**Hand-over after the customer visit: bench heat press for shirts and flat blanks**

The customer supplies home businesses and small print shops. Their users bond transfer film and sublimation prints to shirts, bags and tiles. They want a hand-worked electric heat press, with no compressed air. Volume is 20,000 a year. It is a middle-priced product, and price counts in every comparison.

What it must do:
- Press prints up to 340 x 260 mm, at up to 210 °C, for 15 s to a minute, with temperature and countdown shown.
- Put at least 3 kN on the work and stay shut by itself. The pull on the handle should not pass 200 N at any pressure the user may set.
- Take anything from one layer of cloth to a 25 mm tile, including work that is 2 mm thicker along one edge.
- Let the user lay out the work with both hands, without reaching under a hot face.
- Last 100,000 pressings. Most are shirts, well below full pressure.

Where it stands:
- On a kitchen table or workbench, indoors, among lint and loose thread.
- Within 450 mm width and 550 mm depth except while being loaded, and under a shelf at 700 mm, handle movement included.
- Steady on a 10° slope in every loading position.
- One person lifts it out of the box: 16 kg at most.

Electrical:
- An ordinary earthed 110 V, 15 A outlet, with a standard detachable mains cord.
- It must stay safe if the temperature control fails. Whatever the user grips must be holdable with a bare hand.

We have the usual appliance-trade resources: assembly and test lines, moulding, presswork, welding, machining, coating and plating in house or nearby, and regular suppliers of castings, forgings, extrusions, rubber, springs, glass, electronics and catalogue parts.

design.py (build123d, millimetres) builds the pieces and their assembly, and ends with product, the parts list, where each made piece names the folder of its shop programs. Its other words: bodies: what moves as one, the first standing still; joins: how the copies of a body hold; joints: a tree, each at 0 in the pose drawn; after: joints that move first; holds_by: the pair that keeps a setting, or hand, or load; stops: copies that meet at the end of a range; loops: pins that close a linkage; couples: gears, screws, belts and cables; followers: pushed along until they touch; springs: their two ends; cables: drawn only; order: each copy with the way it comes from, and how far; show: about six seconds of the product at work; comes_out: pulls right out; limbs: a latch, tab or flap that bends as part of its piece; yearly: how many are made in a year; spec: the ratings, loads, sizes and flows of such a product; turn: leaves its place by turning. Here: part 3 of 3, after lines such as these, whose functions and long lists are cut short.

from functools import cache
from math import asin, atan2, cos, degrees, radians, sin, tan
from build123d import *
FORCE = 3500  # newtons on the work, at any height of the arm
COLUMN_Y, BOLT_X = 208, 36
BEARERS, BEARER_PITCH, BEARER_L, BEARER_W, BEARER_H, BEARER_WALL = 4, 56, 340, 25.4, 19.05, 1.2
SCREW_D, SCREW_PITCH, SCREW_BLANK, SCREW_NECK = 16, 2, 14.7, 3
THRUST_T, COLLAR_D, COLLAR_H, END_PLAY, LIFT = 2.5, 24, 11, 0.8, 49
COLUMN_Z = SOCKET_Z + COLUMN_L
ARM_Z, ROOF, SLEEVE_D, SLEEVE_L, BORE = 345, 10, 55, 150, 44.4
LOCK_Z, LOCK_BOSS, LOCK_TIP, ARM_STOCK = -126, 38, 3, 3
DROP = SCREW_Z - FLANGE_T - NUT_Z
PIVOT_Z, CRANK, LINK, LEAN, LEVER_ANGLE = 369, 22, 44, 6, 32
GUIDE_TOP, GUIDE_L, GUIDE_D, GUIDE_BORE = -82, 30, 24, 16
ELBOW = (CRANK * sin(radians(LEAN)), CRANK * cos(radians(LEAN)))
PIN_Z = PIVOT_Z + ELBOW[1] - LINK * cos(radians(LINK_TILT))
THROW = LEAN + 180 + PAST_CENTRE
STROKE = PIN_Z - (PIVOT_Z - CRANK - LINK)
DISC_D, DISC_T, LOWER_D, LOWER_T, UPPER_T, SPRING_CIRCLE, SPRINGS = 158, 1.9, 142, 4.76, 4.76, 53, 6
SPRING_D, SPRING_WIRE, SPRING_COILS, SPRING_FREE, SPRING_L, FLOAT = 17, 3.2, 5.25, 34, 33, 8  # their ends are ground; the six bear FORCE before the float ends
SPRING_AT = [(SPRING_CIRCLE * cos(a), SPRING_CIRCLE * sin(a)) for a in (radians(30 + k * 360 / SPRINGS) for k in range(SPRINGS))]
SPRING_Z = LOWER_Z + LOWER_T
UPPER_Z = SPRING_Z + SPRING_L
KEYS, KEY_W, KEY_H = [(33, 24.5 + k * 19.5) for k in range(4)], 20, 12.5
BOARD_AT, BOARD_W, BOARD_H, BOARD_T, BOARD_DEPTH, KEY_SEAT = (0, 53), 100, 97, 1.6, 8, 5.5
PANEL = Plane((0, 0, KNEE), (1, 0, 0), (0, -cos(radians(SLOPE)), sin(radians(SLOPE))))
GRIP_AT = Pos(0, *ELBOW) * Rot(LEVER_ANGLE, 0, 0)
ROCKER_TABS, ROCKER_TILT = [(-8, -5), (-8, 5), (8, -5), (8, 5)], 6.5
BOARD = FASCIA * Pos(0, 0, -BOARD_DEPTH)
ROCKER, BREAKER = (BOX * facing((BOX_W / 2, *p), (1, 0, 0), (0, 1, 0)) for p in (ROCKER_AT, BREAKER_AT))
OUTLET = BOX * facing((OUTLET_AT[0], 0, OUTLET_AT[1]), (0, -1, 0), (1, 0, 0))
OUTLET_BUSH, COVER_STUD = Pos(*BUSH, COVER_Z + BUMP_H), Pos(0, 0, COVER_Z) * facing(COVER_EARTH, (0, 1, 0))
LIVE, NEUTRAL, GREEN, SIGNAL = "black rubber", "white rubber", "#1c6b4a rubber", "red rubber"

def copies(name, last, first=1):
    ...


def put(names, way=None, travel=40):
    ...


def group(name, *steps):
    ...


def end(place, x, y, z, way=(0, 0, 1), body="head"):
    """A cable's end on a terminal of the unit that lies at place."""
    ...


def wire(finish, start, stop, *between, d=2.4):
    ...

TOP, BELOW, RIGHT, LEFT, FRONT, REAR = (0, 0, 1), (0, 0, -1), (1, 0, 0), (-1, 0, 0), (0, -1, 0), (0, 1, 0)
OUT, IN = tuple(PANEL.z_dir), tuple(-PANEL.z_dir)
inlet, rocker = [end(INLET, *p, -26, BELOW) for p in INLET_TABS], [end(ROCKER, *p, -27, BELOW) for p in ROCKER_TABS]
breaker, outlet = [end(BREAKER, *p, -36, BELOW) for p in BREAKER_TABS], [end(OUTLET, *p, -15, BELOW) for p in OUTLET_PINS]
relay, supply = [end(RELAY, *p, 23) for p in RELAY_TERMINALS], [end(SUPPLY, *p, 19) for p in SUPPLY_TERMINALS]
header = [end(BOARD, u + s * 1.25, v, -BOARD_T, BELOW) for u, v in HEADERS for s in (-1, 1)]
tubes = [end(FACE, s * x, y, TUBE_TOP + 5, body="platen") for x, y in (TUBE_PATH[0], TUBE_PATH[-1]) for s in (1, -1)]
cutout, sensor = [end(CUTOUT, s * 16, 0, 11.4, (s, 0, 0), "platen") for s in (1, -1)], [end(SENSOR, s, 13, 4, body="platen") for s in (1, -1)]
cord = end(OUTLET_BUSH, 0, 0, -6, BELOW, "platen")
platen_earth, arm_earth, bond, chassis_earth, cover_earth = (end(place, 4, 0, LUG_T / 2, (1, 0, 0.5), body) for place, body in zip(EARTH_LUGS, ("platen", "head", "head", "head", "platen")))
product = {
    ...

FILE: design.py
    "joints": [
        {"name": "arm", "type": "turn-slide", "on": "frame", "moves": "head", "at": [0, COLUMN_Y, COLUMN_Z], "axis": TOP,
         "range": {"slide": [-DROP, LIFT - DROP], "turn": [-180, 180]}, "after": {"lock": 360}, "holds_by": ["Lock tip-1", "Column-1"]},
        {"name": "knob", "type": "hinge", "on": "head", "moves": "knob", "at": [0, COLUMN_Y, ARM_Z], "axis": TOP,
         "range": [-DROP * 360 / SCREW_PITCH, (LIFT - DROP) * 360 / SCREW_PITCH], "after": {"lock": 360}},
        {"name": "lock", "type": "screw", "on": "head", "moves": "lock", "at": [0, COLUMN_Y + LOCK_BOSS, ARM_Z + LOCK_Z], "axis": REAR, "pitch": 1.25, "range": [0, 13 * 360], "comes_out": True},
        {"name": "lever", "type": "hinge", "on": "head", "moves": "lever", "at": [0, 0, PIVOT_Z], "axis": RIGHT, "range": [0, THROW], "holds_by": ["Wave washer-1", "Lever-1"]},
        {"name": "links", "type": "hinge", "on": "lever", "moves": "links", "at": [0, ELBOW[0], PIVOT_Z + ELBOW[1]], "axis": RIGHT},
        {"name": "plunger", "type": "slide", "on": "head", "moves": "plunger", "at": [0, 0, PIVOT_Z + GUIDE_TOP], "axis": BELOW, "range": [-0.1, STROKE]},
        {"name": "float", "type": "slide", "on": "plunger", "moves": "platen", "at": [0, 0, UPPER_Z], "axis": TOP, "range": [0, FLOAT]},
        {"name": "rocker", "type": "hinge", "on": "head", "moves": "rocker", "at": list(ROCKER.position), "axis": TOP, "range": [0, 2 * ROCKER_TILT], "holds_by": ["Rocker-1", "Mains switch-1"]},
    ],
    "limbs": [{"name": f"key {k}", "of": "Keypad-1", "box": [[u - KEY_W / 2, v - KEY_H / 2, 4], [u + KEY_W / 2, v + KEY_H / 2, BOARD_DEPTH + 3]],
               "at": list((BOARD * Pos(u - KEY_W / 2, v, KEY_SEAT)).position), "axis": list(PANEL.y_dir), "range": [0, 5]} for k, (u, v) in enumerate(KEYS, 1)],
    "loops": [{"between": ["links", "plunger"], "at": [0, 0, PIN_Z], "axis": RIGHT}],

    "couples": [{"follows": "arm.slide", "drive": "knob", "ratio": SCREW_PITCH / 360, "between": ["Column nut-1", "Height screw-1"]}],
    "followers": [{"joint": "float", "between": ["Platen-1", "Foam pad-1"], "toward": -1}],
    "stops": [
        {"joint": "lever", "at": 0, "between": ["Lever-1", "Clamp bracket-1"]}, {"joint": "lever", "at": THROW, "between": ["Lever-1", "Clamp bracket-1"]},
        {"joint": "arm.slide", "at": -DROP, "between": ["Height screw-1", "Column nut-1"]}, {"joint": "arm.slide", "at": LIFT - DROP, "between": ["Wide washer-1", "Column nut-1"]},
        {"joint": "float", "at": 0, "between": ["Guide screw-1", "Upper spring plate-1"]}, {"joint": "float", "at": FLOAT, "between": ["Stop sleeve-1", "Upper spring plate-1"]},
    ],
    "springs": [{"copy": f"Spring-{k + 1}", "from": ["platen", [*p, SPRING_Z]], "to": ["plunger", [*p, UPPER_Z]]} for k, p in enumerate(SPRING_AT)],
    "cables": [  # the five-core heater cord is silicone-sheathed, and the wires under the cover have glass-fibre braid
        wire("black rubber", end(OUTLET_BUSH, 0, 0, -6, body="platen"), end(OUTLET, 0, 0, 42), ["platen", [-4, 104, 224], [1, -0.3, 0]], ["platen", [44, 72, 215], [1, 0.3, 0.1]], d=7),
        wire(LIVE, inlet[0], breaker[1]), wire(LIVE, breaker[0], rocker[3]), wire(LIVE, rocker[1], relay[1]), wire(LIVE, relay[0], outlet[0]),
        wire(NEUTRAL, inlet[1], rocker[2]), wire(NEUTRAL, rocker[0], outlet[1]),
        wire(GREEN, inlet[2], chassis_earth), wire(GREEN, chassis_earth, outlet[4]),
        wire(LIVE, rocker[1], supply[2], d=1.6), wire(NEUTRAL, rocker[0], supply[3], d=1.6),
        *[wire(SIGNAL, a, b, d=1.2) for a, b in zip(header, outlet[2:4] + relay[2:] + supply[:2])],
        wire(GREEN, bond, arm_earth, ["head", [90, 215, 222], [-1, 0.5, 0]], ["head", [10, 262, 262], [-1, 0, 0.8]], ["head", [-42, 238, 298], [-0.3, -1, 0.3]]),
        wire(LIVE, cord, cutout[1]), wire(LIVE, cutout[0], tubes[0]), wire(LIVE, cutout[0], tubes[1]), wire(NEUTRAL, cord, tubes[2]), wire(NEUTRAL, cord, tubes[3]),
        wire(GREEN, cord, platen_earth), wire(GREEN, platen_earth, cover_earth), *[wire(SIGNAL, cord, lead, d=1.2) for lead in sensor],
    ],
    "order": [
        put("Base-1"), put(copies("Foot", 4), BELOW), put(copies("Foot screw", 4), TOP), put(copies("M5 washer", 4), BELOW), put(copies("Foot nut", 4), BELOW),
        put("Table rail-1", TOP), put(copies("Rail bolt", 4), TOP, 70), put(copies("M8 nut", 4), BELOW),
        group("screw", put("Height screw-1"), put("Column nut-1", BELOW, 110), put("Wide washer-1", BELOW), put("M8 cap screw-1", BELOW)),

        group("column", put("Column socket-1"), put("Column-1", TOP, 80), put("Set screw-1", FRONT), put("Set screw-2", REAR)),
        put("@column", TOP, 70), put(copies("Socket bolt", 4), TOP, 80), put(copies("M8 nut", 8, 5), BELOW),
        put("@screw", TOP, 130), put(["Thrust bearing-1", "Thrust race-1"], TOP, 50),
        put("Swing arm-1", TOP, 190), put("Thrust washer-1", TOP), put("Thrust collar-1", TOP), put("Collar pin-1", FRONT, 30),
        put("Arm cap-1", TOP), put(copies("Arm cap screw", 2), TOP), put("Pressure knob-1", TOP), put("Knob screw-1", TOP), put("Knob cap-1", TOP),
        put(["Lock knob-1", "Lock tip-1"], REAR), put("Earth lug-2", LEFT), put("Toothed washer-2", LEFT), put("Earth screw-2", LEFT),
        group("lever", put("Lever-1"), put("Grip-1", Plane(GRIP_AT).y_dir, 70)),
        group("mount", put("Plunger-1"), put("Upper spring plate-1", BELOW), put("Wide washer-2", BELOW), put("M8 cap screw-2", BELOW), put(copies("Guide screw", SPRINGS), TOP, 170),
              put(copies("Stop sleeve", SPRINGS), BELOW), put(copies("Spring", SPRINGS), BELOW, 50), put("Lower spring plate-1", BELOW)),
        group("toggle", put("Clamp bracket-1"), put("@mount", BELOW, 110), put(copies("Wave washer", 2), FRONT), put("@lever", FRONT, 200), put("Pivot rivet-1", RIGHT, 90),
              put("Link-1", RIGHT, 90), put("Link-2", LEFT, 90), put("Link rivet-1", RIGHT, 90), put("Link rivet-2", LEFT, 90)),
        put("@toggle", FRONT, 250), put(copies("Bracket bolt", 4), FRONT, 110),
        group("casting", put("Platen-1"), put(["Right heating tube-1", "Left heating tube-1"], TOP)),
        group("cover", put("Cover-1"), put(copies("Bridge handle", 2), TOP), put(copies("Handle screw", 4), TOP, 60), put(copies("Handle backing", 2), BELOW),
              put(copies("M5 nut", 4), BELOW), put("Cord bush-1", TOP), put("Earth stud-2", REAR),
              *[put(part, FRONT) for part in ("Toothed washer-7", "Earth nut-3", "Earth lug-5", "Toothed washer-5", "Earth nut-4")]),
        group("heater", put("@casting"), put(["Thermal cutout-1", "Temperature sensor-1", "Earth lug-1"], TOP), put("Toothed washer-1", TOP), put([*copies("M3 screw", 3), "Earth screw-1"], TOP),
              put("Slotted insulation-1", TOP), put("Insulation-1", TOP), put("@cover", TOP, 50), put(copies("Cover screw", 4), TOP), put(copies("Screw cap", 4), TOP), put("Heater disc-1", TOP)),
        put("@heater", BELOW, 50), put(copies("Lock washer", 2), TOP, 28), put(copies("Heater screw", 2), TOP, 28),
        group("table", put("Table-1"), put(copies("Table bearer", BEARERS), BELOW), put(copies("Table stud", 4), BELOW)),
        {"put": ["@table"], "path": [[0, 0, 20], [0, -330, 0]]}, put(copies("Wing nut", 4), BELOW, 20), put("Silicone pad-1", FRONT, 320), put("Foam pad-1", FRONT, 320),
        group("board", put("Control board-1"), put(["Temperature display-1", "Time display-1", *copies("Lamp", 3)], OUT)),
        group("chassis", put("Controller chassis-1"), put("Clinch nut-1", TOP), put("Earth stud-1", BELOW),
              *[put(part, TOP) for part in ("Toothed washer-6", "Earth nut-1", "Earth lug-4", "Toothed washer-4", "Earth nut-2")],
              *[put(part, BELOW) for part in ("Earth lug-3", "Toothed washer-3", "Earth screw-3")],
              put("Power supply-1", TOP), put(copies("M4 screw", 4, 3), BELOW), put(copies("M4 nut", 2), TOP),
              put("Heat sink-1", REAR), put("Power relay-1", FRONT), put(copies("M4 screw", 2), FRONT), put("Mains inlet-1", REAR)),
        group("controller", put("Controller housing-1"), put("Window-1", OUT), put("Keypad-1", IN, 110), put("@board", IN, 110), put(copies("Board screw", 4), IN, 110),
              put(["Mains switch-1", "Rocker-1"], RIGHT), put("Breaker-1", LEFT, 20), put("Breaker plate-1", RIGHT), put("Breaker nut-1", RIGHT),
              put("Heater socket-1", FRONT), put("Socket nut-1", REAR), put("@chassis", IN, 120), put(copies("Side screw", 4), RIGHT), put("Side screw-5", LEFT)),

        put("Controller hanger-1", RIGHT), put(["Hanger screw-1", "Sunk screw-1"], RIGHT), put("@controller", RIGHT), put(copies("Long side screw", 3), LEFT), put("Heater plug-1", FRONT, 20),
    ],
    "spec": {
        "volts": 110, "watts": 1250, "hot": {"Platen-1": 232, "Right heating tube-1": 260, "Left heating tube-1": 260},
        "work": [{"drive": "lever", "by": "arm", "out": "plunger", "travel": STROKE}],
        "loads": [{"joint": "lever", "newtons": 216}, {"joint": "plunger", "newtons": FORCE}, {"on": "Table-1", "newtons": FORCE, "way": BELOW}],
    },
    "show": [
        {"light": True, "seconds": 0.5}, {"move": {"lock": 360}, "seconds": 0.4}, {"move": {"arm.turn": -80}, "seconds": 1}, {"move": {"arm.turn": 0}, "seconds": 1},
        {"move": {"lever": THROW}, "seconds": 1.5}, {"move": {"key 1": 5}, "seconds": 0.2}, {"move": {"key 1": 0}, "seconds": 0.2}, {"light": True, "seconds": 0.6}, {"move": {"lever": 0}, "seconds": 1.2},
    ],
}
